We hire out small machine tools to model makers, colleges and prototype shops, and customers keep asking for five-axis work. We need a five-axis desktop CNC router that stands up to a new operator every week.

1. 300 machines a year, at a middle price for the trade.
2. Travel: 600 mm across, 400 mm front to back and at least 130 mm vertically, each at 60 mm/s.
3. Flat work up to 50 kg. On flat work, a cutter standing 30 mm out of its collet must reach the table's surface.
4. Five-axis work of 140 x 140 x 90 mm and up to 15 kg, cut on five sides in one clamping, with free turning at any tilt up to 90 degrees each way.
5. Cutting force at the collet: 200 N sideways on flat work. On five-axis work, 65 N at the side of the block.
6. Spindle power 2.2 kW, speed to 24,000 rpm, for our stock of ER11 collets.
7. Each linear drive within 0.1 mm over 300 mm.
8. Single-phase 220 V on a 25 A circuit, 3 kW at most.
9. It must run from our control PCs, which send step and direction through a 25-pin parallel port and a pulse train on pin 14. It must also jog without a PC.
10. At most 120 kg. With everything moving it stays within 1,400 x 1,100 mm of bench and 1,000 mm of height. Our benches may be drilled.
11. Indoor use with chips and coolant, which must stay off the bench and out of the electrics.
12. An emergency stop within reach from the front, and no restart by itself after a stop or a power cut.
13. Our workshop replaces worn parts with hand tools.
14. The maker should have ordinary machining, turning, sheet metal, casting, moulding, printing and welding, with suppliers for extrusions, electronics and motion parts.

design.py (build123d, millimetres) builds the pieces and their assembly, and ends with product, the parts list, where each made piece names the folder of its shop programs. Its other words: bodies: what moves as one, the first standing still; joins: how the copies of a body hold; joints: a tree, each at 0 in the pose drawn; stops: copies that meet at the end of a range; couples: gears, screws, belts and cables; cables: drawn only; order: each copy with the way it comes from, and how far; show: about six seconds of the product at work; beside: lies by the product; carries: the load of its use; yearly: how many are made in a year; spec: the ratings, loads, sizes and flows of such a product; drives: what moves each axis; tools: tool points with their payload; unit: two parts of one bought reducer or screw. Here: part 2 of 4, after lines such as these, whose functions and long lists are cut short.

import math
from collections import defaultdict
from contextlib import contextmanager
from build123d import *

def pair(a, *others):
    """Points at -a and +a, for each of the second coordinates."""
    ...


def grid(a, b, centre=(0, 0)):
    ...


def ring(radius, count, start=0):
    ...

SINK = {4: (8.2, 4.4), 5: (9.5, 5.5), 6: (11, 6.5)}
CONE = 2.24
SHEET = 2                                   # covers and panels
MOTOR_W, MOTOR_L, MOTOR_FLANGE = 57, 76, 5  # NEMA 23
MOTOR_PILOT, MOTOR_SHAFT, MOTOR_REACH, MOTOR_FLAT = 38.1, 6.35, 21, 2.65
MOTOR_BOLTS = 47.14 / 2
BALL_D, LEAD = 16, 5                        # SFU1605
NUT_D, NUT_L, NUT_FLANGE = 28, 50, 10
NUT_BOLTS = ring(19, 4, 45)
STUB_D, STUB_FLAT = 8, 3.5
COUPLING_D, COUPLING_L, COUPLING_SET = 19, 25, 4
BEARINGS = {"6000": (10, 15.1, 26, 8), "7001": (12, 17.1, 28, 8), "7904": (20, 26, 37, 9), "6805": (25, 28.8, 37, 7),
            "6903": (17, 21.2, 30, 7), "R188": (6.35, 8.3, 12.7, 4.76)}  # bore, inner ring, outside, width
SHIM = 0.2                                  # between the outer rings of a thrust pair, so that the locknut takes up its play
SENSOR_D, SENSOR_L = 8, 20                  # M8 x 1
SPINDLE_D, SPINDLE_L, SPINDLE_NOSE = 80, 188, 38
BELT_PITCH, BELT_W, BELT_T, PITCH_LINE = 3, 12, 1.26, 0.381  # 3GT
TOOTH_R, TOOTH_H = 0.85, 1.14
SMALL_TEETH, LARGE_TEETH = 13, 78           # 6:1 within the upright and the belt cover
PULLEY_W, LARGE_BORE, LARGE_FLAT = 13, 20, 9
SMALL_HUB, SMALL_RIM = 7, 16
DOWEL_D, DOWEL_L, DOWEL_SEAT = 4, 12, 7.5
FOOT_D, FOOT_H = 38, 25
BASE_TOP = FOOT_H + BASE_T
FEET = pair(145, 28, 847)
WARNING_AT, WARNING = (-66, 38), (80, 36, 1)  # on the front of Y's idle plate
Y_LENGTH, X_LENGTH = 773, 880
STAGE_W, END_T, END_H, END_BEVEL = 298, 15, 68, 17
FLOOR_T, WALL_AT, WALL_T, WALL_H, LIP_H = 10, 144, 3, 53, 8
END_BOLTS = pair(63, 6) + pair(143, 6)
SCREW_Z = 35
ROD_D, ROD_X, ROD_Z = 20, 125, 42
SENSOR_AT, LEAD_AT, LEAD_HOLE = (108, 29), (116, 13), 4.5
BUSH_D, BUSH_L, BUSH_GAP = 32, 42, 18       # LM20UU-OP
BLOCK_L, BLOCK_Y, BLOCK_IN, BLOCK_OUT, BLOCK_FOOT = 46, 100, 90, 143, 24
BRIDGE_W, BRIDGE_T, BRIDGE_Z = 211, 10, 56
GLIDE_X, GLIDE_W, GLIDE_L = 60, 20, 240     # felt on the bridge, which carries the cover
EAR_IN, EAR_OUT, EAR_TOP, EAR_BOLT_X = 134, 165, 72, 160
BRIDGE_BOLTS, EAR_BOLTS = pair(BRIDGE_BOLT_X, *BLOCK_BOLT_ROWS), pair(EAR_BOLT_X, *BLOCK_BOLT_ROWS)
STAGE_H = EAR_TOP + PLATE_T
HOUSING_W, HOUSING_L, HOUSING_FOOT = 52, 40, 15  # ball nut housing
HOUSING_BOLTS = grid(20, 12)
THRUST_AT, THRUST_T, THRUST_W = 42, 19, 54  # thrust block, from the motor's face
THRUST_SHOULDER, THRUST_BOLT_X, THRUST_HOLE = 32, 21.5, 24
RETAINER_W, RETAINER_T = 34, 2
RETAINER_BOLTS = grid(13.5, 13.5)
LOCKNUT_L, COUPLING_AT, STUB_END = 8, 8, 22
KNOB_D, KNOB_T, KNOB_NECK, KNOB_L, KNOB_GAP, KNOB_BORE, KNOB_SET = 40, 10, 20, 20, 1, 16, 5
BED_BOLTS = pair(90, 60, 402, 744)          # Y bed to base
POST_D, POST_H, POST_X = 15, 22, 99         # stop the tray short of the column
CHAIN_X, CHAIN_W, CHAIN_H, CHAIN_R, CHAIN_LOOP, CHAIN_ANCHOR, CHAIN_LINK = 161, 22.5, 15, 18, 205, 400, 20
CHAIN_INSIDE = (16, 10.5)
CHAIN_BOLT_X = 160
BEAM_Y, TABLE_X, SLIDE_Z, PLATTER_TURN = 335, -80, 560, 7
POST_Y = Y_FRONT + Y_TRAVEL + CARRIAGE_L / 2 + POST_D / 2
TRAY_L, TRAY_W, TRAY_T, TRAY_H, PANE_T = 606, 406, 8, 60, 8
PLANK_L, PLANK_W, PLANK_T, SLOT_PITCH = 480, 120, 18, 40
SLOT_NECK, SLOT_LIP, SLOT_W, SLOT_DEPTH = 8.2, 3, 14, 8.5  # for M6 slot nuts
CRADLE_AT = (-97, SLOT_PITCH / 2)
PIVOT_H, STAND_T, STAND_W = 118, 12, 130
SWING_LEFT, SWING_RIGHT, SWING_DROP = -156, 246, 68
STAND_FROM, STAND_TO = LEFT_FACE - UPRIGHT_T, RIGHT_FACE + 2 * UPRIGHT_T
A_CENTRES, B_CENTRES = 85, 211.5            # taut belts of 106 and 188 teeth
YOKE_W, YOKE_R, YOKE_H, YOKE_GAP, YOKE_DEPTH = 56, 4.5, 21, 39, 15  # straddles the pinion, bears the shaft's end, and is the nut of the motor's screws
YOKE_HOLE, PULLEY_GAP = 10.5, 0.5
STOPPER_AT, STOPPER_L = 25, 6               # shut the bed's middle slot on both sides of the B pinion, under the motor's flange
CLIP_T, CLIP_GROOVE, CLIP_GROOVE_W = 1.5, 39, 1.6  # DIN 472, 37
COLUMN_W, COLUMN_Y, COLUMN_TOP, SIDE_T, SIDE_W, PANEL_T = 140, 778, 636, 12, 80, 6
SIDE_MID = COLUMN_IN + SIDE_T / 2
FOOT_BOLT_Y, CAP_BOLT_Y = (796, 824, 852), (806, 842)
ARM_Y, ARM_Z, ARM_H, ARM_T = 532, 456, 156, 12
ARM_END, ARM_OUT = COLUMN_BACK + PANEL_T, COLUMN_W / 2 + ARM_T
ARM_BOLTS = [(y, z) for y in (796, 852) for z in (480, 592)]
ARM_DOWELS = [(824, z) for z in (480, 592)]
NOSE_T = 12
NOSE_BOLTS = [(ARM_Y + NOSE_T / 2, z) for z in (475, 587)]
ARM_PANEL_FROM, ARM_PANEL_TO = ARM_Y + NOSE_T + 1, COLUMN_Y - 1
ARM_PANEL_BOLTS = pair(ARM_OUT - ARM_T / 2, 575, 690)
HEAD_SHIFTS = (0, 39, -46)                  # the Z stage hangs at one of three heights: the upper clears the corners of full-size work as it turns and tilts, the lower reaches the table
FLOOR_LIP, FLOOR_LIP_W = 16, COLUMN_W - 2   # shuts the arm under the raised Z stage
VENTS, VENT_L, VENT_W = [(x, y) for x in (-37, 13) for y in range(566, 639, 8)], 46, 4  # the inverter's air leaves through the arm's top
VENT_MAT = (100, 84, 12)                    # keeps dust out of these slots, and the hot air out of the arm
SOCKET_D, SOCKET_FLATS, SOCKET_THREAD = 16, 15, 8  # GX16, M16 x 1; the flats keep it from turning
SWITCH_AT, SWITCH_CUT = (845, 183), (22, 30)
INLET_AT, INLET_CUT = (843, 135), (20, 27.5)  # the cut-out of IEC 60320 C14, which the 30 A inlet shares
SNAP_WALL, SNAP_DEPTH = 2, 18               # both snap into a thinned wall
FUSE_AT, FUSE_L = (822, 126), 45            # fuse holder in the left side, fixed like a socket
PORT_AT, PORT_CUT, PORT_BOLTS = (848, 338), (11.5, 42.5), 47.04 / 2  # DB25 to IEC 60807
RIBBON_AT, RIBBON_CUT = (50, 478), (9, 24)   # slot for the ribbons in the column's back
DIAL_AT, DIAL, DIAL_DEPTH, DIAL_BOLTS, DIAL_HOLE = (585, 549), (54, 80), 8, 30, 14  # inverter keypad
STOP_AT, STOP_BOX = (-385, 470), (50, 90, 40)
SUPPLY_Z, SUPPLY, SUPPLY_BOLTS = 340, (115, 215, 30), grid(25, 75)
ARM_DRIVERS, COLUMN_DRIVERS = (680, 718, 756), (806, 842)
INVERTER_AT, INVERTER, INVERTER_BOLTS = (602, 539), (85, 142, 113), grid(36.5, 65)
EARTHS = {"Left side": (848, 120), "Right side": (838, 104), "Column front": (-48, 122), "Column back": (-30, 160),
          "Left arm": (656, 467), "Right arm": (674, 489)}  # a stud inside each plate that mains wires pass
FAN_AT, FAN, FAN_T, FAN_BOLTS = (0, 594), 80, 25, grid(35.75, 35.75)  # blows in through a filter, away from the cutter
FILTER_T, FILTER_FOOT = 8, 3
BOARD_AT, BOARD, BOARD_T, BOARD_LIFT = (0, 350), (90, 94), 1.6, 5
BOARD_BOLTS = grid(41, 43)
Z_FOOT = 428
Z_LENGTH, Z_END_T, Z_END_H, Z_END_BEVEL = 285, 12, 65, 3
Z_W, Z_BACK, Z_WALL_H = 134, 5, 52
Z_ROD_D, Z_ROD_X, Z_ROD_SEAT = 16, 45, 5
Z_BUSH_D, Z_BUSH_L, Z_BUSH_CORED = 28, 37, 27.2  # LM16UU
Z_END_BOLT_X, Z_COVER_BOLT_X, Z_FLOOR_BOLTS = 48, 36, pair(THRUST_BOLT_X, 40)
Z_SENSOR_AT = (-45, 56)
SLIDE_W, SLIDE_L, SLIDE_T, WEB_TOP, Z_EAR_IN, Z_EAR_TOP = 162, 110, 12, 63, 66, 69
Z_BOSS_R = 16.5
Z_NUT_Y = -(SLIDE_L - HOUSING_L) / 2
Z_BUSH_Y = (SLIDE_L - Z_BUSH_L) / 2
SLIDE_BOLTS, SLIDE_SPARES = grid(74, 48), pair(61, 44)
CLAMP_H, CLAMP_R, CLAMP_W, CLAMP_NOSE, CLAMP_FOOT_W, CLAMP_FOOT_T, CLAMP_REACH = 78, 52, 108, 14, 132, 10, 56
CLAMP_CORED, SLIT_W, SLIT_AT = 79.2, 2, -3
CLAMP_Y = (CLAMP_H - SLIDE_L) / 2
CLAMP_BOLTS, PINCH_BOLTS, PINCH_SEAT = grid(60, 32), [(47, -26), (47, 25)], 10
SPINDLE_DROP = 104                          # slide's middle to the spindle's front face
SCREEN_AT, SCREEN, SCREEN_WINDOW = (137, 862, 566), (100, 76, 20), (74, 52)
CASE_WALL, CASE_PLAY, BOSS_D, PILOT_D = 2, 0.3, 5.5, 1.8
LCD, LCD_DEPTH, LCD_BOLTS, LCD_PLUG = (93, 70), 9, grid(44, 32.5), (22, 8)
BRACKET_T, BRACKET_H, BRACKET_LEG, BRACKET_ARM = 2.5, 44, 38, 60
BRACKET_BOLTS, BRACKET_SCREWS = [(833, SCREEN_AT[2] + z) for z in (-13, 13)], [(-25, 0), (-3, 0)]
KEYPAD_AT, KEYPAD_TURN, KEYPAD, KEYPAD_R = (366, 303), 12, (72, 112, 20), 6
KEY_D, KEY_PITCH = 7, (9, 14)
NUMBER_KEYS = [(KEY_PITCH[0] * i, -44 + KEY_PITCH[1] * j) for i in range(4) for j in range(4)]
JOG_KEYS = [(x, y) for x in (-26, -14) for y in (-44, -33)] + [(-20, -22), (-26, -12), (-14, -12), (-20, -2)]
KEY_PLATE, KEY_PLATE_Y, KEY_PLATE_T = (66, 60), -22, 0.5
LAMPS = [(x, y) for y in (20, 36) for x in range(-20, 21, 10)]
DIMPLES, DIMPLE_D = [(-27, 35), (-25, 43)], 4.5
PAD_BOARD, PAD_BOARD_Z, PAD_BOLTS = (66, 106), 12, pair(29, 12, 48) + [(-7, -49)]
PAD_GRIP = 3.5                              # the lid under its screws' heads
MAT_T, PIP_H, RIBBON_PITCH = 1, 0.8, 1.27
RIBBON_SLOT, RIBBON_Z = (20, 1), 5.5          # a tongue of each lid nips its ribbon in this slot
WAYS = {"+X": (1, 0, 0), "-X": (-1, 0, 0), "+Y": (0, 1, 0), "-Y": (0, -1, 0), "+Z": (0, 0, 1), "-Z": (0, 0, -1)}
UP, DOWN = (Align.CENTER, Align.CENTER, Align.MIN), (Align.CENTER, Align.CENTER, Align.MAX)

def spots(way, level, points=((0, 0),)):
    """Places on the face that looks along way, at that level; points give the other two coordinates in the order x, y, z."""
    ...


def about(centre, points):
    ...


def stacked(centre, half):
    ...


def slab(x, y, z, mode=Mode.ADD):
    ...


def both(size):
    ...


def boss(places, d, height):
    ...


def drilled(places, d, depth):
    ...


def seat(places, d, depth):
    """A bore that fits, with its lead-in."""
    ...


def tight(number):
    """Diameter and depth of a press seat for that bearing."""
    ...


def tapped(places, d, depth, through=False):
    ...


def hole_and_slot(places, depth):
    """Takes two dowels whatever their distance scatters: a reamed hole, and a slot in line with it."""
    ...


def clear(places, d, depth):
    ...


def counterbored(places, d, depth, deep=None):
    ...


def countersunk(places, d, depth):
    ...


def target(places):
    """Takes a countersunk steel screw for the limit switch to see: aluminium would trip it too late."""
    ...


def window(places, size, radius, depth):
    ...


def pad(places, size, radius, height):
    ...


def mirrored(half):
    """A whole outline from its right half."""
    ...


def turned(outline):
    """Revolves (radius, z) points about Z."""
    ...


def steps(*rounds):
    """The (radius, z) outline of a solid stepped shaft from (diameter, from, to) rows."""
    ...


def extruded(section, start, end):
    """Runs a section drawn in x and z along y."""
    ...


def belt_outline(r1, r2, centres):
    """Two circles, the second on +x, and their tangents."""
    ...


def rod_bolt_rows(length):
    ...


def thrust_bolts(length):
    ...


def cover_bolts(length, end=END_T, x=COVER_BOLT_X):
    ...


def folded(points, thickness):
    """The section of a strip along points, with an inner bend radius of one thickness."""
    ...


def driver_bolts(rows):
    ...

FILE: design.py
def make_column_cap():
    with BuildPart() as cap:
        slab(both(COLUMN_W), (COLUMN_Y, ARM_END), (0, SHEET))
        clear(spots("+Z", SHEET, pair(SIDE_MID, *CAP_BOLT_Y)), 4, SHEET)
    return cap.part


def arm_plate(side):
    """y and z are the machine's, x = 0 is the middle of the plate."""
    with BuildPart(mode=Mode.PRIVATE) as plate:
        slab(both(ARM_T), (ARM_Y, ARM_END), (ARM_Z, ARM_Z + ARM_H))
        counterbored(spots("+X" if side > 0 else "-X", side * ARM_T / 2, ARM_BOLTS), 6, ARM_T)
        counterbored(spots("+X" if side > 0 else "-X", side * ARM_T / 2, NOSE_BOLTS), 5, ARM_T)
        hole_and_slot(spots("-X" if side > 0 else "+X", -side * ARM_T / 2, ARM_DOWELS), DOWEL_SEAT)
        edge = [(0, y) for x, y in ARM_PANEL_BOLTS if x > 0]
        tapped(spots("+Z", ARM_Z + ARM_H, edge) + spots("-Z", ARM_Z, edge), 4, 8)
    return plate.part


def make_left_arm():
    with BuildPart() as plate:
        add(arm_plate(-1))
        tapped(spots("+X", ARM_T / 2, driver_bolts(ARM_DRIVERS) + about(INVERTER_AT, INVERTER_BOLTS) + [EARTHS["Left arm"]]), 4, 7.5)
    return plate.part


def make_right_arm():
    out = ARM_T / 2
    with BuildPart() as plate:
        add(arm_plate(1))
        window(spots("+X", out, [DIAL_AT]), DIAL, 3.5, DIAL_DEPTH)
        drilled(spots("+X", out, [DIAL_AT]), DIAL_HOLE, ARM_T)
        clear(spots("+X", out, stacked(DIAL_AT, DIAL_BOLTS)), 3, ARM_T)
        tapped(spots("+X", out, BRACKET_BOLTS), 4, ARM_T, through=True)
        tapped(spots("-X", -out, [EARTHS["Right arm"]]), 4, 7.5)
    return plate.part


def make_arm_top():
    with BuildPart() as panel:
        slab((-ARM_OUT, ARM_OUT), (ARM_PANEL_FROM, ARM_PANEL_TO), (0, SHEET))
        clear(spots("+Z", SHEET, ARM_PANEL_BOLTS), 4, SHEET)
        with BuildSketch() as vents:
            with Locations(*VENTS):
                SlotOverall(VENT_L, VENT_W)
        extrude(vents.sketch, amount=SHEET, mode=Mode.SUBTRACT)
    return panel.part


def make_arm_floor():
    """Has no opening, as it faces the cutter; its lip stands between the arm plates."""
    t, front = SHEET, ARM_PANEL_FROM + SHEET / 2
    with BuildPart() as panel:
        lip = folded([(front, FLOOR_LIP), (front, t / 2), (ARM_PANEL_TO, t / 2)], t)
        extrude(Plane.YZ * lip, amount=FLOOR_LIP_W / 2, both=True)
        slab((-ARM_OUT, ARM_OUT), (ARM_PANEL_FROM + 3 * t, ARM_PANEL_TO), (0, t))
        clear(spots("+Z", t, ARM_PANEL_BOLTS), 4, t)
    return panel.part


# ======== Z stage and spindle clamp
def z_end_bolts():
    return cover_bolts(Z_LENGTH, Z_END_T, Z_END_BOLT_X)


def make_z_back():
    back, edge = Z_BACK - NOSE_T, [(z - shift - Z_FOOT, Z_BACK - NOSE_T / 2) for y, z in NOSE_BOLTS for shift in HEAD_SHIFTS]
    with BuildPart() as plate:
        slab(both(COLUMN_W), (0, Z_LENGTH), (back, Z_BACK))
        counterbored(spots("-Z", back, z_end_bolts()), 5, NOSE_T)
        tapped(spots("+Z", Z_BACK, thrust_bolts(Z_LENGTH) + Z_FLOOR_BOLTS), 5, NOSE_T, through=True)
        tapped(spots("+X", COLUMN_W / 2, edge) + spots("-X", -COLUMN_W / 2, edge), 5, 11)
    return plate.part


def z_housing_section():
    out = Z_W / 2
    with BuildSketch(mode=Mode.PRIVATE) as section:
        Polygon(*mirrored([(out, Z_BACK), (out, Z_BACK + 9), (out - 1, Z_BACK + 10), (out - 1, Z_WALL_H - 5), (out, Z_WALL_H - 4), (out, Z_WALL_H),
                           (out - 4, Z_WALL_H), (out - 4, FLOOR_T + 2), (out - 6, FLOOR_T)]), align=None)
    return section.sketch


def make_z_housing():
    with BuildPart() as housing:
        extruded(z_housing_section(), Z_END_T, Z_LENGTH - Z_END_T)
        clear(spots("+Z", FLOOR_T, thrust_bolts(Z_LENGTH)), 5, FLOOR_T)
        countersunk(spots("+Z", FLOOR_T, Z_FLOOR_BOLTS), 5, FLOOR_T)
    return housing.part


def z_end_plate():
    """The outer face lies at y = 0 and looks along -y."""
    with BuildPart(mode=Mode.PRIVATE) as plate:
        slab(both(Z_W), (0, Z_END_T), (Z_BACK, Z_END_H))
        chamfer(plate.edges().filter_by(Axis.Y).group_by(Axis.Z)[-1], Z_END_BEVEL)
        seat(spots("+Y", Z_END_T, pair(Z_ROD_X, SCREW_Z)), Z_ROD_D, Z_ROD_SEAT)
        countersunk(spots("-Y", 0, pair(Z_ROD_X, SCREW_Z)), 5, Z_END_T)
        tapped(spots("-Z", Z_BACK, pair(Z_END_BOLT_X, Z_END_T / 2)), 5, 11)
        tapped(spots("+Z", Z_END_H, pair(Z_COVER_BOLT_X, Z_END_T / 2)), 3, 8)
    return plate.part


def make_z_foot_plate():
    with BuildPart() as plate:
        add(z_end_plate())
        drilled(spots("+Y", Z_END_T, [(0, SCREW_Z)]), 18, Z_END_T)
        seat(spots("+Y", Z_END_T, [(0, SCREW_Z)]), *tight("6000"))
    return plate.part


def make_z_motor_plate():
    with BuildPart() as plate:
        add(z_end_plate())
        seat(spots("-Y", 0, [(0, SCREW_Z)]), MOTOR_PILOT, Z_END_T)
        tapped(spots("-Y", 0, grid(MOTOR_BOLTS, MOTOR_BOLTS, (0, SCREW_Z))), 4, Z_END_T, through=True)
        tapped(spots("-Y", 0, [(-Z_SENSOR_AT[0], Z_SENSOR_AT[1])]), SENSOR_D, Z_END_T, through=True)
    return plate.part


def make_z_cover():
    with BuildPart() as cover:
        slab(both(Z_W - 2 * Z_END_BEVEL), (0, Z_LENGTH), (0, SHEET))
        clear(spots("+Z", SHEET, cover_bolts(Z_LENGTH, Z_END_T, Z_COVER_BOLT_X)), 3, SHEET)
    return cover.part


def z_carriage_section():
    with BuildSketch(mode=Mode.PRIVATE) as section:
        Polygon(*mirrored([(Z_ROD_X - Z_BOSS_R, BRIDGE_Z), (Z_ROD_X - Z_BOSS_R, SCREW_Z), (Z_ROD_X + Z_BOSS_R, SCREW_Z), (Z_ROD_X + Z_BOSS_R, Z_WALL_H + 3),
                           (SLIDE_W / 2, Z_WALL_H + 3), (SLIDE_W / 2, Z_EAR_TOP), (Z_EAR_IN, Z_EAR_TOP), (Z_EAR_IN, WEB_TOP)]), align=None)
        with Locations(*pair(Z_ROD_X, SCREW_Z)):
            Circle(Z_BOSS_R)
            Circle(Z_BUSH_CORED / 2, mode=Mode.SUBTRACT)
    return section.sketch


def make_z_carriage():
    with BuildPart() as carriage:
        extruded(z_carriage_section(), *both(SLIDE_L))
        seat(spots("+Y", SLIDE_L / 2, pair(Z_ROD_X, SCREW_Z)), Z_BUSH_D, SLIDE_L)
        countersunk(spots("+Z", WEB_TOP, about((0, Z_NUT_Y), HOUSING_BOLTS)), 5, WEB_TOP - BRIDGE_Z)
        tapped(spots("+Z", Z_EAR_TOP, SLIDE_BOLTS), 5, Z_EAR_TOP - Z_WALL_H, through=True)
        tapped(spots("+Z", WEB_TOP, grid(Z_ROD_X, Z_BUSH_Y)), 5, WEB_TOP - SCREW_Z - Z_BUSH_D / 2 + 1, through=True)
        target(spots("+Y", SLIDE_L / 2, [Z_SENSOR_AT]))
    return carriage.part


def make_slide_plate():
    with BuildPart() as plate:
        slab(both(SLIDE_W), both(SLIDE_L), (0, SLIDE_T))
        counterbored(spots("+Z", SLIDE_T, SLIDE_BOLTS), 5, SLIDE_T)
        tapped(spots("+Z", SLIDE_T, about((0, CLAMP_Y), CLAMP_BOLTS)), 6, SLIDE_T, through=True)
        tapped(spots("+Z", SLIDE_T, SLIDE_SPARES), 5, SLIDE_T, through=True)
    return plate.part


def clamp_section():
    """About the spindle's axis, with the foot toward -z."""
    foot = CLAMP_FOOT_T - CLAMP_REACH
    with BuildSketch(mode=Mode.PRIVATE) as section:
        Polygon(*mirrored([(CLAMP_FOOT_W / 2, -CLAMP_REACH), (CLAMP_FOOT_W / 2, foot), (CLAMP_W / 2, foot), (CLAMP_W / 2, CLAMP_NOSE), (CLAMP_R - 8, CLAMP_NOSE + 10)]), align=None)
        Circle(CLAMP_R)
        Circle(CLAMP_CORED / 2, mode=Mode.SUBTRACT)
    return section.sketch


def make_spindle_clamp():
    with BuildPart() as clamp:
        extruded(clamp_section(), *both(CLAMP_H))
        seat(spots("+Y", CLAMP_H / 2), SPINDLE_D, CLAMP_H)
        clear(spots("+Z", CLAMP_FOOT_T - CLAMP_REACH, CLAMP_BOLTS), 6, CLAMP_FOOT_T)
        counterbored(spots("+Z", CLAMP_R, PINCH_BOLTS), 6, CLAMP_R - SLIT_AT, CLAMP_R - PINCH_SEAT)
        tapped(spots("+Z", SLIT_AT, PINCH_BOLTS), 6, 15)
        slab((0, CLAMP_W), both(CLAMP_H), (SLIT_AT - SLIT_W / 2, SLIT_AT + SLIT_W / 2), Mode.SUBTRACT)
    return clamp.part


# ======== Screen, keypad and boards
def make_screen_case():
    """The open back lies on z = 0."""
    w, h, depth = SCREEN
    with BuildPart() as case:
        pad(spots("+Z", 0), (w, h), 3, depth)
        chamfer(case.edges().group_by(Axis.Z)[-1], 0.8)
        window(spots("-Z", 0), (w - 2 * CASE_WALL, h - 2 * CASE_WALL), 1, depth - CASE_WALL)
        window(spots("+Z", depth), SCREEN_WINDOW, 1, CASE_WALL)
        window(spots("+Z", depth), (w - 10, h - 10), 1, 0.6)
        boss(spots("+Z", depth - LCD_DEPTH, LCD_BOLTS), BOSS_D + 2, LCD_DEPTH - CASE_WALL)
        drilled(spots("-Z", depth - LCD_DEPTH, LCD_BOLTS), PILOT_D, LCD_DEPTH - CASE_WALL)
        slab((-8 - LCD_PLUG[0] / 2 - 0.5, -8 + LCD_PLUG[0] / 2 + 0.5), (h / 2 - CASE_WALL, h / 2), (0, depth - LCD_DEPTH), Mode.SUBTRACT)
        slab((-8 - RIBBON_SLOT[0] / 2, -8 + RIBBON_SLOT[0] / 2), (-h / 2, CASE_WALL - h / 2), (0, RIBBON_Z + RIBBON_SLOT[1] / 2), Mode.SUBTRACT)
    return case.part


def tongue(x, y):
    half = RIBBON_SLOT[0] / 2 - CASE_PLAY
    slab((x - half, x + half), y, (0, RIBBON_Z - RIBBON_SLOT[1] / 2))


def make_screen_lid():
    w, h, depth = SCREEN
    post = depth - LCD_DEPTH - BOARD_T
    with BuildPart() as lid:
        pad(spots("+Z", 0), (w - 2 * (CASE_WALL + CASE_PLAY), h - 2 * (CASE_WALL + CASE_PLAY)), 1, CASE_WALL)
        boss(spots("+Z", 0, LCD_BOLTS), BOSS_D, post)
        boss(spots("+Z", 0, BRACKET_SCREWS), BOSS_D + 2, 7)
        tongue(-8, (-h / 2, 2 * CASE_WALL - h / 2))
        drilled(spots("-Z", 0, LCD_BOLTS), 2.6, post)
        drilled(spots("-Z", 0, BRACKET_SCREWS), 2.3, 7)
    return lid.part


def make_screen_bracket():
    """The heel is the origin: the arm behind the screen lies on z = 0, the leg on the machine's arm stands at x = 0."""
    t = BRACKET_T
    with BuildPart() as bracket:
        extruded(folded([(t / 2, BRACKET_LEG), (t / 2, t / 2), (BRACKET_ARM, t / 2)], t), *both(BRACKET_H))
        clear(spots("+Z", t, about((SCREEN_AT[0] - ARM_OUT, 0), BRACKET_SCREWS)), 3, t)
        clear(spots("+X", t, [(z - SCREEN_AT[2], SCREEN_AT[1] + t - y) for y, z in BRACKET_BOLTS]), 4, t)
    return bracket.part


def make_keypad_case():
    w, length, h = KEYPAD
    with BuildPart() as case:
        pad(spots("+Z", 0), (w, length), KEYPAD_R, h)
        fillet(case.edges().group_by(Axis.Z)[-1], 1.5)
        window(spots("-Z", 0), (w - 2 * CASE_WALL, length - 2 * CASE_WALL), KEYPAD_R - CASE_WALL, h - CASE_WALL)
        window(spots("+Z", h, [(0, KEY_PLATE_Y)]), (KEY_PLATE[0] + 0.6, KEY_PLATE[1] + 0.6), 2, KEY_PLATE_T)
        boss(spots("+Z", PAD_BOARD_Z + BOARD_T, PAD_BOLTS), BOSS_D - 1, h - CASE_WALL - PAD_BOARD_Z - BOARD_T)
        drilled(spots("-Z", PAD_BOARD_Z + BOARD_T, PAD_BOLTS), PILOT_D, h - CASE_WALL - PAD_BOARD_Z - BOARD_T + 0.5)
        drilled(spots("+Z", h, NUMBER_KEYS + JOG_KEYS), KEY_D + 0.6, CASE_WALL)
        drilled(spots("+Z", h, LAMPS), 3.5, CASE_WALL)
        drilled(spots("+Z", h, DIMPLES), DIMPLE_D, CASE_WALL)
        slab(both(RIBBON_SLOT[0]), (length / 2 - CASE_WALL, length / 2), (0, RIBBON_Z + RIBBON_SLOT[1] / 2), Mode.SUBTRACT)
        slab((-5, 5), (-length / 2 - 4, -length / 2), (h / 2 - 1.5, h / 2 + 1.5))
    return case.part


def make_keypad_lid():
    w, length, h = KEYPAD
    with BuildPart() as lid:
        pad(spots("+Z", 0), (w - 2 * (CASE_WALL + CASE_PLAY), length - 2 * (CASE_WALL + CASE_PLAY)), KEYPAD_R - CASE_WALL, CASE_WALL)
        boss(spots("+Z", 0, PAD_BOLTS), BOSS_D + 2, PAD_BOARD_Z)
        tongue(0, (length / 2 - 2 * CASE_WALL, length / 2))
        drilled(spots("-Z", 0, PAD_BOLTS), 2.6, PAD_BOARD_Z)
        drilled(spots("-Z", 0, PAD_BOLTS), 5, PAD_BOARD_Z - PAD_GRIP)
    return lid.part


def make_key_plate():
    with BuildPart() as plate:
        pad(spots("+Z", 0, [(0, KEY_PLATE_Y)]), KEY_PLATE, 2, KEY_PLATE_T)
        drilled(spots("+Z", KEY_PLATE_T, NUMBER_KEYS + JOG_KEYS), KEY_D + 0.6, KEY_PLATE_T)
    return plate.part


def key_mat(keys):
    """The web's top lies on z = 0, under the case; its two rails stand on the board, and a pip under each key on its switch."""
    xs, ys = zip(*keys)
    x, y = (min(xs) - 4, max(xs) + 4), (min(ys) - 6, max(ys) + 6)
    drop = KEYPAD[2] - CASE_WALL - PAD_BOARD_Z - BOARD_T
    with BuildPart() as mat:
        slab(x, y, (-MAT_T, 0))
        slab(x, (y[0], y[0] + 2), (-drop, 0))
        slab(x, (y[1] - 2, y[1]), (-drop, 0))
        with Locations(*keys):
            Cone(KEY_D / 2, KEY_D / 2 - 0.2, CASE_WALL + 1, align=UP)
        boss(spots("-Z", -MAT_T, keys), 3, PIP_H)
    return mat.part


def make_number_keys():
    return key_mat(NUMBER_KEYS)


def make_jog_keys():
    return key_mat(JOG_KEYS)


def make_keypad_board():
    with BuildPart() as board:
        pad(spots("+Z", 0), PAD_BOARD, 3, BOARD_T)
        drilled(spots("+Z", BOARD_T, PAD_BOLTS), 2.7, BOARD_T)
    return board.part


def make_interface_board():
    with BuildPart() as board:
        slab(both(BOARD[0]), both(BOARD[1]), (0, BOARD_T))
        drilled(spots("+Z", BOARD_T, BOARD_BOLTS), 3.2, BOARD_T)
    return board.part


# ======== Bought parts
def hexagon(z, across, height, mode=Mode.ADD):
    with BuildSketch(Plane.XY.offset(z)) as shape:
        RegularPolygon(across / 2, 6, major_radius=False)
    extrude(shape.sketch, amount=height, mode=mode)


def make_screw(name):
    """By its name in the standard, such as ISO4762 M5x20."""
    kind, size = name.split()
    d, length = map(float, size.lstrip("M").split("x"))
    r, tip = d / 2, 0.1 * d
    shank = [(0, -length), (r - tip, -length), (r, tip - length)]
    with BuildPart() as screw:
        if kind == "ISO4762":
            head = {3: 5.5, 4: 7, 5: 8.5, 6: 10}[d] / 2
            turned(shank + [(r, 0), (head, 0), (head, 0.9 * d), (0.9 * head, d), (0, d)])
            hexagon(d, {3: 2.5, 4: 3, 5: 4, 6: 5}[d], -0.55 * d, Mode.SUBTRACT)
        elif kind == "ISO7380":
            head = {3: 5.7, 4: 7.6, 6: 10.5}[d] / 2
            turned(shank + [(r, 0), (head, 0), (head, 0.08 * d), (0.8 * head, 0.33 * d), (0.42 * head, 0.55 * d), (0, 0.55 * d)])
            hexagon(0.55 * d, {3: 2, 4: 2.5, 6: 4}[d], -0.35 * d, Mode.SUBTRACT)
        elif kind == "ISO10642":
            turned(shank + [(r, r - CONE * r), (CONE * r, 0), (0, 0)])
            hexagon(0, {3: 2, 4: 2.5, 5: 3, 6: 4}[d], -0.4 * d, Mode.SUBTRACT)
        elif kind == "ISO4026":
            turned(shank + [(r, 0), (0, 0)])
            hexagon(0, r, -0.45 * d, Mode.SUBTRACT)
        elif kind == "ISO4017":
            turned(shank + [(r, 0), (0, 0)])
            hexagon(0, 10, 4)
        else:
            turned([(0, -length), (tip, -length), (r, 0.8 * d - length), (r, 0), (0.95 * d, 0), (0.95 * d, 0.48 * d), (0.62 * d, 0.83 * d), (0, 0.83 * d)])
    return screw.part


def make_tube(bore, outside, length):
    with BuildPart() as tube:
        boss(spots("+Z", 0), outside, length)
        drilled(spots("+Z", length), bore, length)
    return tube.part


def make_inner_ring(number):
    bore, inner, outside, width = BEARINGS[number]
    return make_tube(bore, inner, width)


def make_outer_ring(number):
    bore, inner, outside, width = BEARINGS[number]
    return make_tube(inner + 0.04, outside, width)


def make_dowel(d, length):
    with BuildPart() as dowel:
        boss(spots("+Z", 0), d, length)
        chamfer(dowel.edges().filter_by(GeomType.CIRCLE), 0.1 * d)
    return dowel.part


def make_nut(d, across, height):
    with BuildPart() as nut:
        hexagon(0, across, height)
        drilled(spots("+Z", height), d, height)
    return nut.part


def make_foot():
    with BuildPart() as foot:
        turned([(0, -FOOT_H), (FOOT_D / 2 - 4, -FOOT_H), (FOOT_D / 2 - 1, 3 - FOOT_H), (FOOT_D / 2, 0), (4, 0), (4, 9), (0, 9)])
    return foot.part


def make_glide():
    with BuildPart() as glide:
        slab(both(GLIDE_W), both(GLIDE_L), (0, END_H - BRIDGE_Z - BRIDGE_T))
    return glide.part


def make_warning_plate():
    with BuildPart() as plate:
        pad(spots("+Z", 0), WARNING[:2], 3, WARNING[2])
    return plate.part


def make_grommet(bore, hole):
    """Its head lies on z = 0."""
    with BuildPart() as grommet:
        turned(steps((hole + 0.2, -6, 0), (hole + 2.5, 0, 1)))
        drilled(spots("+Z", 1), bore, 7)
    return grommet.part


def make_ribbon_grommet():
    """Lies in the panel, whose outer face is z = 0."""
    w, h = RIBBON_CUT
    with BuildPart() as grommet:
        pad(spots("-Z", 0), RIBBON_CUT, 2, PANEL_T)
        pad(spots("+Z", 0) + spots("-Z", -PANEL_T), (w + 1.4, h + 1.4), 2.7, 1)
        window(spots("+Z", 1), (w - 4.8, h - 6), 0.5, PANEL_T + 2)
    return grommet.part

def make_motor(length=MOTOR_L):
    """The flange's face lies on z = 0, and the shaft points to -z."""
    with BuildPart() as motor:
        pad(spots("+Z", 0), (MOTOR_W, MOTOR_W), 4, MOTOR_FLANGE)
        with BuildSketch(Plane.XY.offset(MOTOR_FLANGE)):
            Rectangle(MOTOR_W, MOTOR_W)
            with Locations(*grid(MOTOR_BOLTS + 5, MOTOR_BOLTS + 5)):
                RectangleRounded(19, 19, 4.5, mode=Mode.SUBTRACT)
        extrude(amount=length - MOTOR_FLANGE)
        chamfer(motor.edges().group_by(Axis.Z)[-1], 0.8)
        boss(spots("-Z", 0), MOTOR_PILOT - 0.04, 1.6)
        drilled(spots("+Z", MOTOR_FLANGE, grid(MOTOR_BOLTS, MOTOR_BOLTS)), 5.1, MOTOR_FLANGE)
        drilled(spots("+Z", length), MOTOR_SHAFT + 0.06, length + 2)
        drilled(spots("+Z", length), 13, 3)
        drilled(spots("+Z", length, ring(26, 4, 55)[::2] + ring(26, 4, 35)[1::2]), 4.5, 1.5)
    return motor.part


def make_motor_shaft(reach=MOTOR_REACH, length=MOTOR_L):
    with BuildPart() as shaft:
        turned(steps((MOTOR_SHAFT, -reach, length - 2)))
        slab(both(MOTOR_SHAFT), (MOTOR_FLAT, MOTOR_SHAFT), (-MOTOR_REACH, -4), Mode.SUBTRACT)
    return shaft.part


def make_ball_screw(length, end, knob):
    """z runs from the outer face of the idle plate to the motor's face; the flats look along -y. knob is the depth of its knob's bore, if it has one."""
    tail = 1 - KNOB_GAP - knob if knob else end - 10
    seat_from, shoulder, stub = end - BEARINGS["6000"][3] - 1, length - THRUST_AT - 2 * BEARINGS["7001"][3], length - COUPLING_AT - COUPLING_L
    with BuildPart() as screw:
        turned(steps((STUB_D, tail, seat_from), (BEARINGS["6000"][0], seat_from, end + 1), (BALL_D, end + 1, shoulder),
                     (BEARINGS["7001"][0], shoulder, stub - 0.5), (STUB_D, stub - 0.5, length - STUB_END)))
        slab(both(STUB_D), (-STUB_D, -STUB_FLAT), (stub, length), Mode.SUBTRACT)
        if knob:
            slab(both(STUB_D), (-STUB_D, -STUB_FLAT), (tail, -KNOB_GAP), Mode.SUBTRACT)
    return screw.part


def make_ball_nut():
    with BuildPart() as nut:
        with BuildSketch():
            Circle(24)
            Rectangle(48, 40, mode=Mode.INTERSECT)
        extrude(amount=NUT_FLANGE)
        boss(spots("-Z", 0), NUT_D - 0.02, NUT_L - NUT_FLANGE)
        drilled(spots("+Z", NUT_FLANGE), BALL_D + 0.1, NUT_L)
        clear(spots("+Z", NUT_FLANGE, NUT_BOLTS + pair(19, 0)), 5, NUT_FLANGE)
    return nut.part


def make_locknut():
    with BuildPart() as nut:
        boss(spots("+Z", 0), 16, 3)
        hexagon(3, 17, LOCKNUT_L - 3)
        drilled(spots("+Z", LOCKNUT_L), BEARINGS["7001"][0], LOCKNUT_L)
    return nut.part


def make_coupling():
    """The motor's end lies on z = 0, the screw's toward -z."""
    with BuildPart() as coupling:
        boss(spots("-Z", 0), COUPLING_D, COUPLING_L)
        drilled(spots("+Z", 0), MOTOR_SHAFT, COUPLING_L)
        drilled(spots("-Z", -COUPLING_L), STUB_D, 11.5)
        drilled(spots("+Y", COUPLING_D / 2, [(0, -COUPLING_SET), (0, COUPLING_SET - COUPLING_L)]), 4, COUPLING_D / 2)
        for k in range(5):
            slab(both(COUPLING_D), ((-1) ** k * 10, (-1) ** k * -5), (-9 - 1.7 * k, -9.6 - 1.7 * k), Mode.SUBTRACT)
    return coupling.part


def make_rod(length):
    with BuildPart() as rod:
        boss(spots("+Y", END_T), ROD_D, length - 2 * END_T)
        chamfer(rod.edges().filter_by(GeomType.CIRCLE), 1)
        drilled(spots("-Y", END_T) + spots("+Y", length - END_T), 5, 14)
        drilled(spots("-Z", -ROD_D / 2, [(0, y) for y in rod_bolt_rows(length)]), 5, 12)
    return rod.part


Z_ROD_L = Z_LENGTH - 2 * (Z_END_T - Z_ROD_SEAT)


def make_z_rod():
    with BuildPart() as rod:
        boss(spots("+Z", 0), Z_ROD_D - 0.01, Z_ROD_L)
        chamfer(rod.edges().filter_by(GeomType.CIRCLE), 1)
        drilled(spots("-Z", 0) + spots("+Z", Z_ROD_L), 5, 12)
    return rod.part


def make_open_bushing():
    with BuildPart() as bushing:
        with BuildSketch(mode=Mode.PRIVATE) as section:
            Circle(BUSH_D / 2)
            Circle(ROD_D / 2 + 0.02, mode=Mode.SUBTRACT)
            Polygon((0, 1.2), (-12, -19.6), (12, -19.6), align=None, mode=Mode.SUBTRACT)
        extruded(section.sketch, *both(BUSH_L))
    return bushing.part


def make_sensor():
    with BuildPart() as sensor:
        turned(steps((SENSOR_D, 0, SENSOR_L - 2), (5, SENSOR_L - 2, SENSOR_L)))
    return sensor.part


def make_slot_nut():
    """Bears on the slot's lips at z = 0; the nose points to -z."""
    with BuildPart() as nut:
        slab(both(16), both(SLOT_W - 1), (0, 5))
        slab(both(16), both(SLOT_NECK - 0.4), (0.5 - SLOT_LIP, 0))
        drilled(spots("+Z", 5), 6, 8)
    return nut.part


def make_stopper():
    """Fills a slot that runs along x, from its mouth at z = 0."""
    with BuildPart() as stopper:
        slab(both(STOPPER_L), both(SLOT_NECK), (-SLOT_LIP, 0))
        slab(both(STOPPER_L), both(SLOT_W), (-SLOT_DEPTH, -SLOT_LIP))
    return stopper.part


def tip_radius(teeth):
    return teeth * BELT_PITCH / (2 * math.pi) - PITCH_LINE


def toothed(teeth, start, width):
    with BuildSketch(Plane.XY.offset(start)) as wheel:
        Circle(tip_radius(teeth))
        with PolarLocations(tip_radius(teeth) - TOOTH_H + TOOTH_R, teeth):
            Circle(TOOTH_R, mode=Mode.SUBTRACT)
    extrude(wheel.sketch, amount=width)


def make_large_pulley():
    with BuildPart() as pulley:
        toothed(LARGE_TEETH, 0, PULLEY_W)
        drilled(spots("+Z", PULLEY_W), LARGE_BORE, PULLEY_W)
        drilled(spots("+Y", 40, [(0, PULLEY_W / 2)]), 5, 40)
    return pulley.part


def make_small_pulley():
    """The hub's end lies on z = 0, the teeth toward -z."""
    with BuildPart() as pulley:
        boss(spots("-Z", 0), SMALL_RIM, SMALL_HUB)
        toothed(SMALL_TEETH, -SMALL_HUB - PULLEY_W, PULLEY_W)
        boss(spots("-Z", -SMALL_HUB - PULLEY_W), SMALL_RIM, 1)
        drilled(spots("+Z", 0), MOTOR_SHAFT, SMALL_HUB + PULLEY_W + 1)
        drilled(spots("+Y", SMALL_RIM / 2, [(0, -COUPLING_SET)]), 3, SMALL_RIM / 2)
    return pulley.part


def make_belt(centres):
    """The belt's back, which carries the cords; its teeth lie in the pulleys' grooves."""
    large, small = tip_radius(LARGE_TEETH), tip_radius(SMALL_TEETH)
    with BuildPart() as belt:
        extrude(belt_outline(large + BELT_T, small + BELT_T, centres), amount=BELT_W / 2, both=True)
        extrude(belt_outline(large, small, centres), amount=BELT_W, both=True, mode=Mode.SUBTRACT)
    return belt.part


def make_circlip():
    with BuildPart() as clip:
        add(make_tube(31.5, CLIP_GROOVE, CLIP_T))
        slab(both(7), (0, CLIP_GROOVE), (0, CLIP_T), Mode.SUBTRACT)
    return clip.part


def make_spindle():
    """The front face lies on z = 0; the socket is in front of the two water fittings."""
    r, top = SPINDLE_D / 2, SPINDLE_L
    with BuildPart() as spindle:
        turned([(8.05, 0), (r - 4, 0), (r - 0.3, 2), (r - 0.3, 20), (r, 20.3), (r, top - 31), (r - 0.5, top - 30.5), (r, top - 30), (r, top - 1), (r - 1, top),
                (0, top), (0, top - 20), (8.05, top - 20)])
        pad(spots("+Z", top, [(0, -4)]), (28, 28), 4, 4)
        boss(spots("+Z", top, [(0, -4)]), 18, 14)
        for place in spots("+Z", top, pair(15, 28)):
            boss([place], 9, 25)
            boss([place], 13, 5)
            boss([place * Pos(0, 0, 10)], 13, 11)
            drilled([place * Pos(0, 0, 25)], 5, 20)
    return spindle.part


def make_spindle_shaft():
    with BuildPart() as shaft:
        turned(steps((14, 4 - SPINDLE_NOSE, 14 - SPINDLE_NOSE), (16, 14 - SPINDLE_NOSE, SPINDLE_L - 21)))
        with Locations(Pos(0, 0, 4 - SPINDLE_NOSE)):
            Cone(5.5, 3.6, 13.5, align=UP, mode=Mode.SUBTRACT)  # ER11, 8 degrees a side
        for side in (-1, 1):
            slab(both(16), (side * 6.5, side * 9), (-18, -8), Mode.SUBTRACT)
    return shaft.part


def make_collet():
    with BuildPart() as collet:
        turned([(3, 0), (3.9, 0), (5.5, 3), (5.5, 4), (3.67, 17), (3, 17)])
        for turn in (0, 60, 120):
            with Locations(Rot(0, 0, turn)):
                Box(12, 0.3, 12, align=UP, mode=Mode.SUBTRACT)
    return collet.part


def make_collet_nut():
    with BuildPart() as nut:
        hexagon(0, 17, 6)
        boss(spots("+Z", 6), 19, 7)
        drilled(spots("+Z", 13), 14, 10)
        Cone(3.9, 5.5, 3, align=UP, mode=Mode.SUBTRACT)
    return nut.part


def make_plug(thread, length):
    """A round cable plug; its coupling ring starts at z = 0."""
    r = thread / 2
    with BuildPart() as plug:
        turned([(r, 0), (r + 1.5, 0), (r + 1.5, 9), (r, 10), (r, length / 2), (r - 2, length - 8), (r - 0.5, length - 8), (r - 0.5, length - 2), (r - 3, length), (0, length), (0, 6), (r, 6)])
    return plug.part


def socket_flats():
    for side in (-1, 1):
        slab((side * SOCKET_FLATS / 2, side * SOCKET_D), both(SOCKET_D), (-SOCKET_THREAD, 0), Mode.SUBTRACT)


def make_socket():
    with BuildPart() as socket:
        turned(steps((12, -SIDE_T, -SOCKET_THREAD), (SOCKET_D, -SOCKET_THREAD, 0), (19, 0, 2), (SOCKET_D, 2, 9)))
        socket_flats()
        drilled(spots("+Z", 9), 12.5, 7)
        boss(spots("+Z", 2, ring(3.5, 4, 45)), 1.6, 6)
    return socket.part


def snap_in(w, h):
    """The body, bezel and two catches of a unit for that cut-out."""
    with BuildPart(mode=Mode.PRIVATE) as body:
        pad(spots("-Z", 0), (w - 0.2, h - 0.2), 2.2, SNAP_DEPTH)
        pad(spots("+Z", 0), (w + 2.5, h + 2), 1, 2)
        with BuildSketch(Plane.YZ) as catches:
            for s in (-1, 1):
                Polygon(*[(s * (h / 2 - 1), -SNAP_WALL), (s * (h / 2 - 1), -9), (s * (h / 2 + 0.5), -SNAP_WALL)][::s], align=None)
        extrude(catches.sketch, amount=4, both=True)
    return body.part


def make_switch():
    with BuildPart() as switch:
        add(snap_in(*SWITCH_CUT))
        with BuildSketch(Plane.YZ) as rocker:
            Polygon((-11, 2), (11, 2), (11, 6), (0, 3), (-11, 2.6), align=None)
        extrude(rocker.sketch, amount=9, both=True)
    return switch.part


def make_inlet():
    with BuildPart() as inlet:
        add(snap_in(*INLET_CUT))
        window(spots("+Z", 2), (INLET_CUT[0] - 4, INLET_CUT[1] - 4), 3, SNAP_DEPTH)
        for x, y in ((-2, -7), (-2, 7), (2, 0)):
            slab((x - 2, x + 2), (y - 1, y + 1), (2 - SNAP_DEPTH, -1))
    return inlet.part


def make_fuse_holder():
    with BuildPart() as holder:
        turned(steps((13, -FUSE_L, -SOCKET_THREAD), (SOCKET_D, -SOCKET_THREAD, 0), (19, 0, 2), (15, 2, 7)))
        socket_flats()
        slab(both(1.2), both(9), (5.5, 7), Mode.SUBTRACT)
    return holder.part


def make_port():
    with BuildPart() as port:
        pad(spots("-Z", 0), (10.7, 41.3), 3.5, 14)
        pad(spots("+Z", 0), (12.5, 53), 1, 1)
        pad(spots("+Z", 1), (8.4, 39), 2.5, 6)
        window(spots("+Z", 7), (7.4, 38), 2, 5)
        clear(spots("+Z", 1, stacked((0, 0), PORT_BOLTS)), 3, 1)
    return port.part


def make_jack_post():
    with BuildPart() as post:
        hexagon(0, 4.75, 5)
        boss(spots("-Z", 0), 3, 7)
        drilled(spots("+Z", 5), 2.85, 4)
    return post.part


def make_gland(d, bore):
    with BuildPart() as gland:
        turned([(0, -PANEL_T), (d / 2, -PANEL_T), (d / 2, 12), (d / 2 - 1, 15), (0, 15)])
        for z, height in ((0, 3), (5, 6)):
            hexagon(z, d + 3, height)
        drilled(spots("+Z", 15), bore, 15 + PANEL_T)
    return gland.part


def make_dial():
    """The inverter's keypad: display, speed knob, cursor ring and keys."""
    top = DIAL_DEPTH + 1
    with BuildPart() as dial:
        pad(spots("+Z", 0), (DIAL[0] - 0.4, DIAL[1] - 0.4), 3.5, top)
        window(spots("+Z", top, [(0, 27)]), (42, 14), 1, 0.8)
        boss(spots("+Z", top, [(-17, 6)]), 11, 9)
        boss(spots("+Z", top, [(6, -6)]), 32, 1)
        with Locations(*[Pos(6, -6, top) * Rot(0, 0, turn) for turn in (45, 135)]):
            Box(34, 1.5, 1, align=UP, mode=Mode.SUBTRACT)
        boss(spots("+Z", top, [(6, -6)]), 11, 2)
        pad(spots("+Z", top, [(x, -31) for x in (-16, 0, 16)]), (13, 8), 1, 1)
        drilled(spots("-Z", 0, stacked((0, 0), DIAL_BOLTS)), 3, 6)
    return dial.part


def make_stop_button():
    """The box stands on z = 0, with the mushroom in front, the start button behind it, and the lead's gland at the back."""
    w, length, h = STOP_BOX
    with BuildPart() as box:
        pad(spots("+Z", 0), (w, length), 5, h)
        chamfer(box.edges().group_by(Axis.Z)[-1], 1.5)
        for y, d, start, height in ((-20, 20, 0, 3), (-20, 12, 0, 9), (-20, 32, 9, 8), (24, 20, 0, 5)):
            boss(spots("+Z", h + start, [(0, y)]), d, height)
        chamfer(box.edges().group_by(Axis.Z)[-1], 3)
        drilled(spots("+Z", h + 5, [(0, 24)]), 15, 1)
        boss(spots("+Y", length / 2, [(0, 12)]), 15, 14)
    return box.part


def make_supply():
    w, h, depth = SUPPLY
    with BuildPart() as supply:
        slab(both(w), both(h), (0, depth))
        slab(both(w - 4), (h / 2 - 16, h / 2), (12, depth), Mode.SUBTRACT)
        for k in range(10):
            slab((9.5 * k - 43.5, 9.5 * k - 42), (h / 2 - 15, h / 2 - 3), (12, 20))
        drilled(spots("+Z", depth, [(-20, -60)]), 56, 1)
        drilled(spots("-Z", 0, SUPPLY_BOLTS), 4, 6)
    return supply.part


def make_cased_unit(size, bolts, fins):
    """A driver, inverter or contactor: a foot with screw holes, a case, and terminals on top."""
    w, length, h = size
    with BuildPart() as unit:
        slab(both(w), both(length), (0, 3))
        slab(both(w), both(length - 20), (0, h - 8))
        slab((w / 2 - 12, w / 2 - 2), both(length - 28), (0, h))
        for k in range(fins):
            slab((-w / 2, 8 - w / 2), both(length - 20), (6 + 7 * k, 10 + 7 * k), Mode.SUBTRACT)
        clear(spots("+Z", 3, bolts), 4, 3)
    return unit.part


def make_fan():
    with BuildPart() as fan:
        pad(spots("+Z", 0), (FAN, FAN), 4, FAN_T)
        drilled(spots("+Z", FAN_T), FAN - 3, FAN_T)
        boss(spots("+Z", 0), 32, FAN_T)
        with PolarLocations(27, 4):
            Box(25, 3, 2, align=UP)
        with Locations(*[Rot(0, 0, k * 360 / 7) * Pos(25, 0, 13) * Rot(40, 0, 0) for k in range(7)]):
            Box(23, 18, 1)
        clear(spots("+Z", FAN_T, FAN_BOLTS), 4, FAN_T)
    return fan.part


def make_fan_filter():
    """A frame with a grille over its mat."""
    with BuildPart() as frame:
        pad(spots("+Z", 0), (FAN + 2, FAN + 2), 4, FILTER_T)
        window(spots("+Z", FILTER_T, [(0, y) for y in range(-28, 29, 8)]), (56, 6), 1, FILTER_T)
        counterbored(spots("+Z", FILTER_T, FAN_BOLTS), 4, FILTER_T, FILTER_T - FILTER_FOOT)
    return frame.part


def make_vent_mat():
    with BuildPart() as mat:
        slab(both(VENT_MAT[0]), both(VENT_MAT[1]), (0, VENT_MAT[2]))
    return mat.part


def make_display():
    """The board's front lies on z = 0; its ribbon plug stands out at the top."""
    with BuildPart() as display:
        slab(both(LCD[0]), both(LCD[1]), (-BOARD_T, 0))
        slab(both(SCREEN_WINDOW[0] + 4), both(SCREEN_WINDOW[1] + 2), (0, LCD_DEPTH - CASE_WALL - 0.3))
        slab((-8 - LCD_PLUG[0] / 2, -8 + LCD_PLUG[0] / 2), (LCD[1] / 2 - 6, SCREEN[1] / 2 + LCD_PLUG[1]), (-8.5, -BOARD_T))
        drilled(spots("+Z", 0, LCD_BOLTS), 2.6, BOARD_T)
    return display.part


def make_chain():
    """The drag chain in the machine's y, on z = 0, with its fixed bracket."""
    mid, top = CHAIN_H / 2, CHAIN_H / 2 + 2 * CHAIN_R
    with BuildPart() as chain:
        for width, height, mode in ((CHAIN_W, CHAIN_H, Mode.ADD), (*CHAIN_INSIDE, Mode.SUBTRACT)):
            with BuildSketch(Plane.YZ) as band:
                with BuildLine():
                    Line((CHAIN_ANCHOR - 8, mid), (CHAIN_LOOP, mid))
                    ThreePointArc((CHAIN_LOOP, mid), (CHAIN_LOOP - CHAIN_R, mid + CHAIN_R), (CHAIN_LOOP, top))
                    Line((CHAIN_LOOP, top), (BEAM_Y + 8, top))
                trace(line_width=height)
            extrude(band.sketch.clean(), amount=width / 2, both=True, mode=mode)
        for y in range(CHAIN_LOOP + 4, CHAIN_ANCHOR - 20, CHAIN_LINK):
            slab(both(CHAIN_INSIDE[0]), (y, y + 11), (0, top + mid if y < BEAM_Y - 20 else CHAIN_H), Mode.SUBTRACT)
        slab(both(CHAIN_W), (CHAIN_ANCHOR - 10, CHAIN_ANCHOR + 7), (0, 2))
        clear(spots("+Z", 2, [(0, CHAIN_ANCHOR)]), 4, 2)
    return chain.part


def make_chain_end():
    """The chain's moving bracket hangs under z = 0."""
    with BuildPart() as end:
        slab(both(12), both(16), (CHAIN_H + 2 * CHAIN_R - EAR_TOP, 0))
        drilled(spots("+Z", 0), 4, 13)
    return end.part


# ======== Assembly: where each copy goes, on which body, and in which order
# Set screws, limit switches, targets and the platter's end screw get a medium thread locker, which the joins leave out
PLACES, BODIES, JOINS, ORDER = defaultdict(list), defaultdict(list), [], []
BENCHES = [ORDER]
HERE = Location()
BODIES["frame"] = []


def point(frame, at=(0, 0, 0)):
    return [round(v, 4) for v in (frame * Pos(*at)).position]


def heading(frame, way):
    return [round(v, 6) for v in (frame * Pos(*WAYS[way])).position - frame.position]


def place(piece, body, *places):
    names = [f"{piece}-{len(PLACES[piece]) + k + 1}" for k in range(len(places))]
    PLACES[piece] += places
    BODIES[body] += names
    return names


def step(names, frame=HERE, way=None, travel=60):
    BENCHES[-1].append({"put": names, **({"from": heading(frame, way), "travel": travel} if way else {})})
    return names


def fit(piece, body, at, way=None, travel=60):
    """One copy, which comes from way in its own coordinates."""
    return step(place(piece, body, at), at, way, travel)[0]


def fit_all(piece, body, frame, places, way="+Z", travel=60):
    return step(place(piece, body, *[frame * p for p in places]), frame * places[0], way, travel)


def screws(name, body, frame, places, deep=0):
    """Screws on a face, or that deep under it."""
    return fit_all(name, body, frame, [p * Pos(0, 0, -deep) for p in places], travel=float(name.split("x")[-1]) + deep + 10)


@contextmanager
def aside(name, frame, way, travel):
    """What is fitted inside is built on the bench, and goes in as one."""
    BENCHES.append([])
    yield
    built = BENCHES.pop()
    BENCHES[-1].append({"group": name, "steps": built})
    step(["@" + name], frame, way, travel)


def bearing(number, at, way, fixed, turning, pressed_into=None):
    """The rings go to the fixed and the turning body. Returns the inner one, which is a push fit on its journal."""
    outer, inner = place(f"Bearing {number} outer ring", fixed, at)[0], place(f"Bearing {number} inner ring", turning, at)[0]
    step([outer, inner], at, way, 40)
    if pressed_into:
        JOINS.append([outer, pressed_into, "press"])
    return inner


def bedded(rings, shaft):
    """Retaining compound fills the play of rings that turn under the work's weight, so that they neither creep nor knock."""
    JOINS.extend([ring, shaft, "glue"] for ring in rings)


def dowels(body, frame, places, pressed_into):
    """Pins that stand half out of a face."""
    pins = fit_all("Dowel", body, frame, [p * Pos(0, 0, -DOWEL_L / 2) for p in places], travel=20)
    JOINS.extend([pin, pressed_into, "press"] for pin in pins)


MOTORS, UNITS = {}, {}


def motor(axis, body, rotor, at, fitting, depth):
    """A stepper with its coupling or pulley, whose hub starts that deep under the flange."""
    case, shaft = (f"{axis} stepper", f"{axis} stepper shaft") if axis in "ZAB" else ("Stepper motor", "Motor shaft")
    with aside(f"{axis} motor", at, "+Z", 50):
        MOTORS[axis] = step(place(case, body, at) + place(shaft, rotor, at))
        hub = fit(fitting, rotor, at * Pos(0, 0, -depth), "-Z", 30)
        name, length = ("ISO4026 M4x6", 6) if fitting == "Coupling" else ("ISO4026 M3x5", 5)
        screws(name, rotor, at, spots("+Y", MOTOR_FLAT + length, [(0, -depth - COUPLING_SET)]))
    return hub


def motor_screws(name, body, at):
    screws(name, body, at, spots("+Z", MOTOR_FLANGE, grid(MOTOR_BOLTS, MOTOR_BOLTS)))


def belt_drive(axis, body, at, wall, belt, screw):
    """Motor, belt and yoke on a wall of that thickness. The belt is laid on slack, and a spring balance draws the motor outward by 270 N while its screws are tightened."""
    rotor, yoke = f"{axis} motor", at * Pos(0, 0, -wall) * Rot(0, 0, 90 * (axis == "A"))
    pinion = motor(axis, body, rotor, at, "Small pulley", wall + PULLEY_GAP - SMALL_HUB)
    BENCHES[-1].append({"put": place(f"{axis} belt", body, belt), "in_place": "wound"})
    with aside(f"{axis} yoke", at, "-Z", 30):
        holder = fit("Pinion yoke", body, yoke)
        bedded([bearing("R188", yoke * Pos(0, 0, -YOKE_DEPTH - BEARINGS["R188"][3]), "+Z", body, rotor, holder)], MOTORS[axis][1])
    motor_screws(screw, body, at)
    return pinion


def along(stage, y):
    """On the ball screw's axis, with z toward the motor."""
    return stage * spots("+Y", y, [(0, SCREW_Z)])[0]


def screw_drive(axis, stage, length, nut_y, fixed, moving):
    """The ball screw with its nut housing and thrust block, laid into the stage."""
    rotor, face, width = f"{axis} screw", length - THRUST_AT, BEARINGS["7001"][3]
    with aside(f"{axis} ball screw", stage, "+Z", 80):
        flange = along(stage, nut_y + HOUSING_L / 2)
        UNITS[axis] = step(place(f"{axis} ball nut", moving, flange) + place(f"{axis} ball screw", rotor, along(stage, 0)))
        fit("Nut housing", moving, stage * Pos(0, nut_y, 0), "-Y", nut_y + 50)
        screws("ISO4762 M5x20", moving, flange, spots("+Z", NUT_FLANGE, NUT_BOLTS))
        with aside(f"{axis} thrust block", stage, "+Y", 60):
            fit("Thrust block", fixed, stage * Pos(0, face, 0))
            bearing("7001", along(stage, face - 2 * width), "+Z", fixed, rotor)
            fit("Shim", fixed, along(stage, face - width), "+Z", 20)
            bearing("7001", along(stage, face - width + SHIM), "+Z", fixed, rotor)
            fit("Retainer", fixed, along(stage, face + SHIM), "+Z", 20)
            screws("ISO4762 M3x8", fixed, along(stage, face + SHIM), spots("+Z", RETAINER_T, RETAINER_BOLTS))
        fit("Locknut", rotor, along(stage, face + SHIM), "+Z", 30)
    screws("ISO4762 M5x45" if axis == "Z" else "ISO4762 M5x40", fixed, stage, spots("+Z", FLOOR_T + THRUST_SHOULDER, thrust_bolts(length)))


def motor_and_knob(axis, stage, length, fixed, knob):
    rotor, flange = f"{axis} screw", along(stage, length) * Rot(0, 0, 180)
    motor(axis, fixed, rotor, flange, "Coupling", COUPLING_AT)
    motor_screws("ISO4762 M4x12", fixed, flange)
    screws("ISO4026 M4x6", rotor, flange, spots("+Y", STUB_FLAT + 6, [(0, COUPLING_SET - COUPLING_AT - COUPLING_L)]))
    if knob:
        at = stage * spots("-Y", -KNOB_GAP, [(0, SCREW_Z)])[0]
        fit("Knob", rotor, at, "+Z", 30)
        screws("ISO4026 M4x6", rotor, at, spots("+Y", STUB_FLAT + 6, [(0, KNOB_SET)]))


def stage_bed_with_rods(axis, stage, length, fixed):
    with aside(f"{axis} bed", stage, "+Z", 100):
        fit(f"{axis} bed", fixed, stage)
        fit_all(f"{axis} shaft", fixed, stage, [Pos(x, 0, z) for x, z in pair(ROD_X, ROD_Z)])
        screws("ISO4762 M5x35", fixed, stage, spots("-Z", 0, pair(ROD_X, *rod_bolt_rows(length))), SINK[5][1])


def horizontal_stage(axis, stage, length, at, fixed, moving):
    """Carriage, drive, end plates and cover of X or Y; returns the blocks and the two plates."""
    carriage, far, blocks = stage * Pos(0, at, 0), stage * Pos(0, length, 0) * Rot(0, 0, 180), []
    screw_drive(axis, stage, length, at, fixed, moving)
    home = "-Y" if axis == "Y" else "+Y"    # the end with the limit switch
    for y in (BLOCK_Y, -BLOCK_Y):
        for turn in (0, 180):
            spot = carriage * Pos(0, y, 0) * Rot(0, 0, turn)
            with aside(f"{axis} block {len(blocks) + 1}", stage, "-Y", at + y + 40):
                blocks.append(fit("Bushing block", moving, spot))
                fit("Open bushing", moving, spot * Pos(ROD_X, 0, ROD_Z), "+Y", 50)
                screws("ISO4026 M5x16", moving, spot, spots("-X", ROD_X - BUSH_D / 2 - 16, [(0, ROD_Z)]))
                if turn == 0 and y * WAYS[home][1] > 0:
                    screws("ISO10642 M4x8", moving, spot, spots(home, WAYS[home][1] * BLOCK_L / 2, [SENSOR_AT]))
    bridge = fit("Bridge", moving, carriage * Pos(0, 0, BRIDGE_Z), "+Z", 40)
    screws("ISO4762 M5x12", moving, carriage, spots("+Z", BRIDGE_Z + BRIDGE_T, BRIDGE_BOLTS + HOUSING_BOLTS), SINK[5][1])
    JOINS.extend([glide, bridge, "glue"] for glide in fit_all("Glide", moving, carriage, spots("+Z", BRIDGE_Z + BRIDGE_T, pair(GLIDE_X, 0)), travel=20))
    with aside(f"{axis} idle end", stage, "-Y", 50):
        idle = fit("Idle plate", fixed, stage)
        bearing("6000", along(stage, END_T - BEARINGS["6000"][3]), "+Z", fixed, f"{axis} screw", idle)  # the screw floats in it
    driven = fit("Motor plate", fixed, far, "-Y", 30)
    for end in (stage, far):
        screws("ISO4762 M5x20", fixed, end, spots("-Y", 0, END_BOLTS + pair(ROD_X, ROD_Z)), SINK[5][1])
    motor_and_knob(axis, stage, length, fixed, axis == "Y")
    fit("Limit switch", fixed, stage * spots(home, END_T - 0.5 if axis == "Y" else length - END_T + 0.5, [SENSOR_AT])[0], "+Z", 30)
    fit(f"{axis} cover", fixed, stage * Pos(0, 0, END_H), "+Z", 30)
    screws("ISO7380 M3x8", fixed, stage, spots("+Z", END_H + SHEET, cover_bolts(length)))
    return blocks, idle, driven


Y_STAGE = Pos(0, 0, BASE_TOP)
X_STAGE = Pos(-X_LENGTH / 2, BEAM_Y, BASE_TOP + STAGE_H) * Rot(0, 0, -90)
Z_STAGE = Pos(0, ARM_Y + Z_BACK, Z_FOOT) * Rot(90, 0, 0)
TRAY = Pos(TABLE_X, BEAM_Y, BASE_TOP + 2 * STAGE_H)
CRADLE = TRAY * Pos(*CRADLE_AT, TRAY_T + PLANK_T + STAND_T + PIVOT_H)
PLATTER = CRADLE * Rot(0, 0, PLATTER_TURN)
SLIDE = Z_STAGE * Pos(0, SLIDE_Z - Z_FOOT, 0)
CLAMP = SLIDE * Pos(0, CLAMP_Y, Z_EAR_TOP + SLIDE_T + CLAMP_REACH)
SPINDLE = Pos(0, CLAMP.position.Y, SLIDE_Z - SPINDLE_DROP)
SCREEN_BACK = spots("-Y", SCREEN_AT[1], [SCREEN_AT[::2]])[0]
PAD = Pos(*KEYPAD_AT, BASE_TOP + STAGE_H + END_H + SHEET) * Rot(0, 0, KEYPAD_TURN)
A_MOTOR = CRADLE * spots("+X", STAND_TO, [(0, -A_CENTRES)])[0]
B_MOTOR = CRADLE * Pos(B_CENTRES, 0, -SWING_DROP)


def fit_base_and_y():
    fit("Base", "frame", Pos(0, 0, FOOT_H))
    fit_all("Foot", "frame", HERE, spots("+Z", FOOT_H, FEET), "-Z", 20)
    stage_bed_with_rods("Y", Y_STAGE, Y_LENGTH, "frame")
    screws("ISO4762 M6x18", "frame", Y_STAGE, spots("+Z", FLOOR_T, BED_BOLTS))
    fit_all("Stop post", "frame", Y_STAGE, spots("+Z", FLOOR_T, pair(POST_X, POST_Y)))
    screws("ISO4762 M6x30", "frame", Y_STAGE, spots("+Z", FLOOR_T + POST_H, pair(POST_X, POST_Y)))
    parts = horizontal_stage("Y", Y_STAGE, Y_LENGTH, BEAM_Y, "frame", "saddle")
    JOINS.append([fit("Lead grommet", "frame", Y_STAGE * spots("-Y", 0, [LEAD_AT])[0], "+Z", 15), parts[1], "press"])
    fit("Lead gland", "frame", Y_STAGE * spots("+Y", Y_LENGTH, [SENSOR_AT])[0], "+Z", 20)
    JOINS.append([fit("Warning plate", "frame", Y_STAGE * spots("-Y", 0, [WARNING_AT])[0], "+Z", 15), parts[1], "glue"])
    step(place("Drag chain", "frame", Y_STAGE * Pos(CHAIN_X, 0, 0)) + place("Chain end", "saddle", Y_STAGE * Pos(CHAIN_BOLT_X, BEAM_Y, EAR_TOP)), HERE, "+X", 40)
    screws("ISO7380 M4x10", "frame", Y_STAGE, spots("+Z", 2, [(CHAIN_X, CHAIN_ANCHOR)]))
    fit("Carriage plate", "saddle", Y_STAGE * Pos(0, BEAM_Y, EAR_TOP), "+Z", 30)
    screws("ISO10642 M4x16", "saddle", Y_STAGE, spots("+Z", STAGE_H, [(CHAIN_BOLT_X, BEAM_Y)]))
    return parts
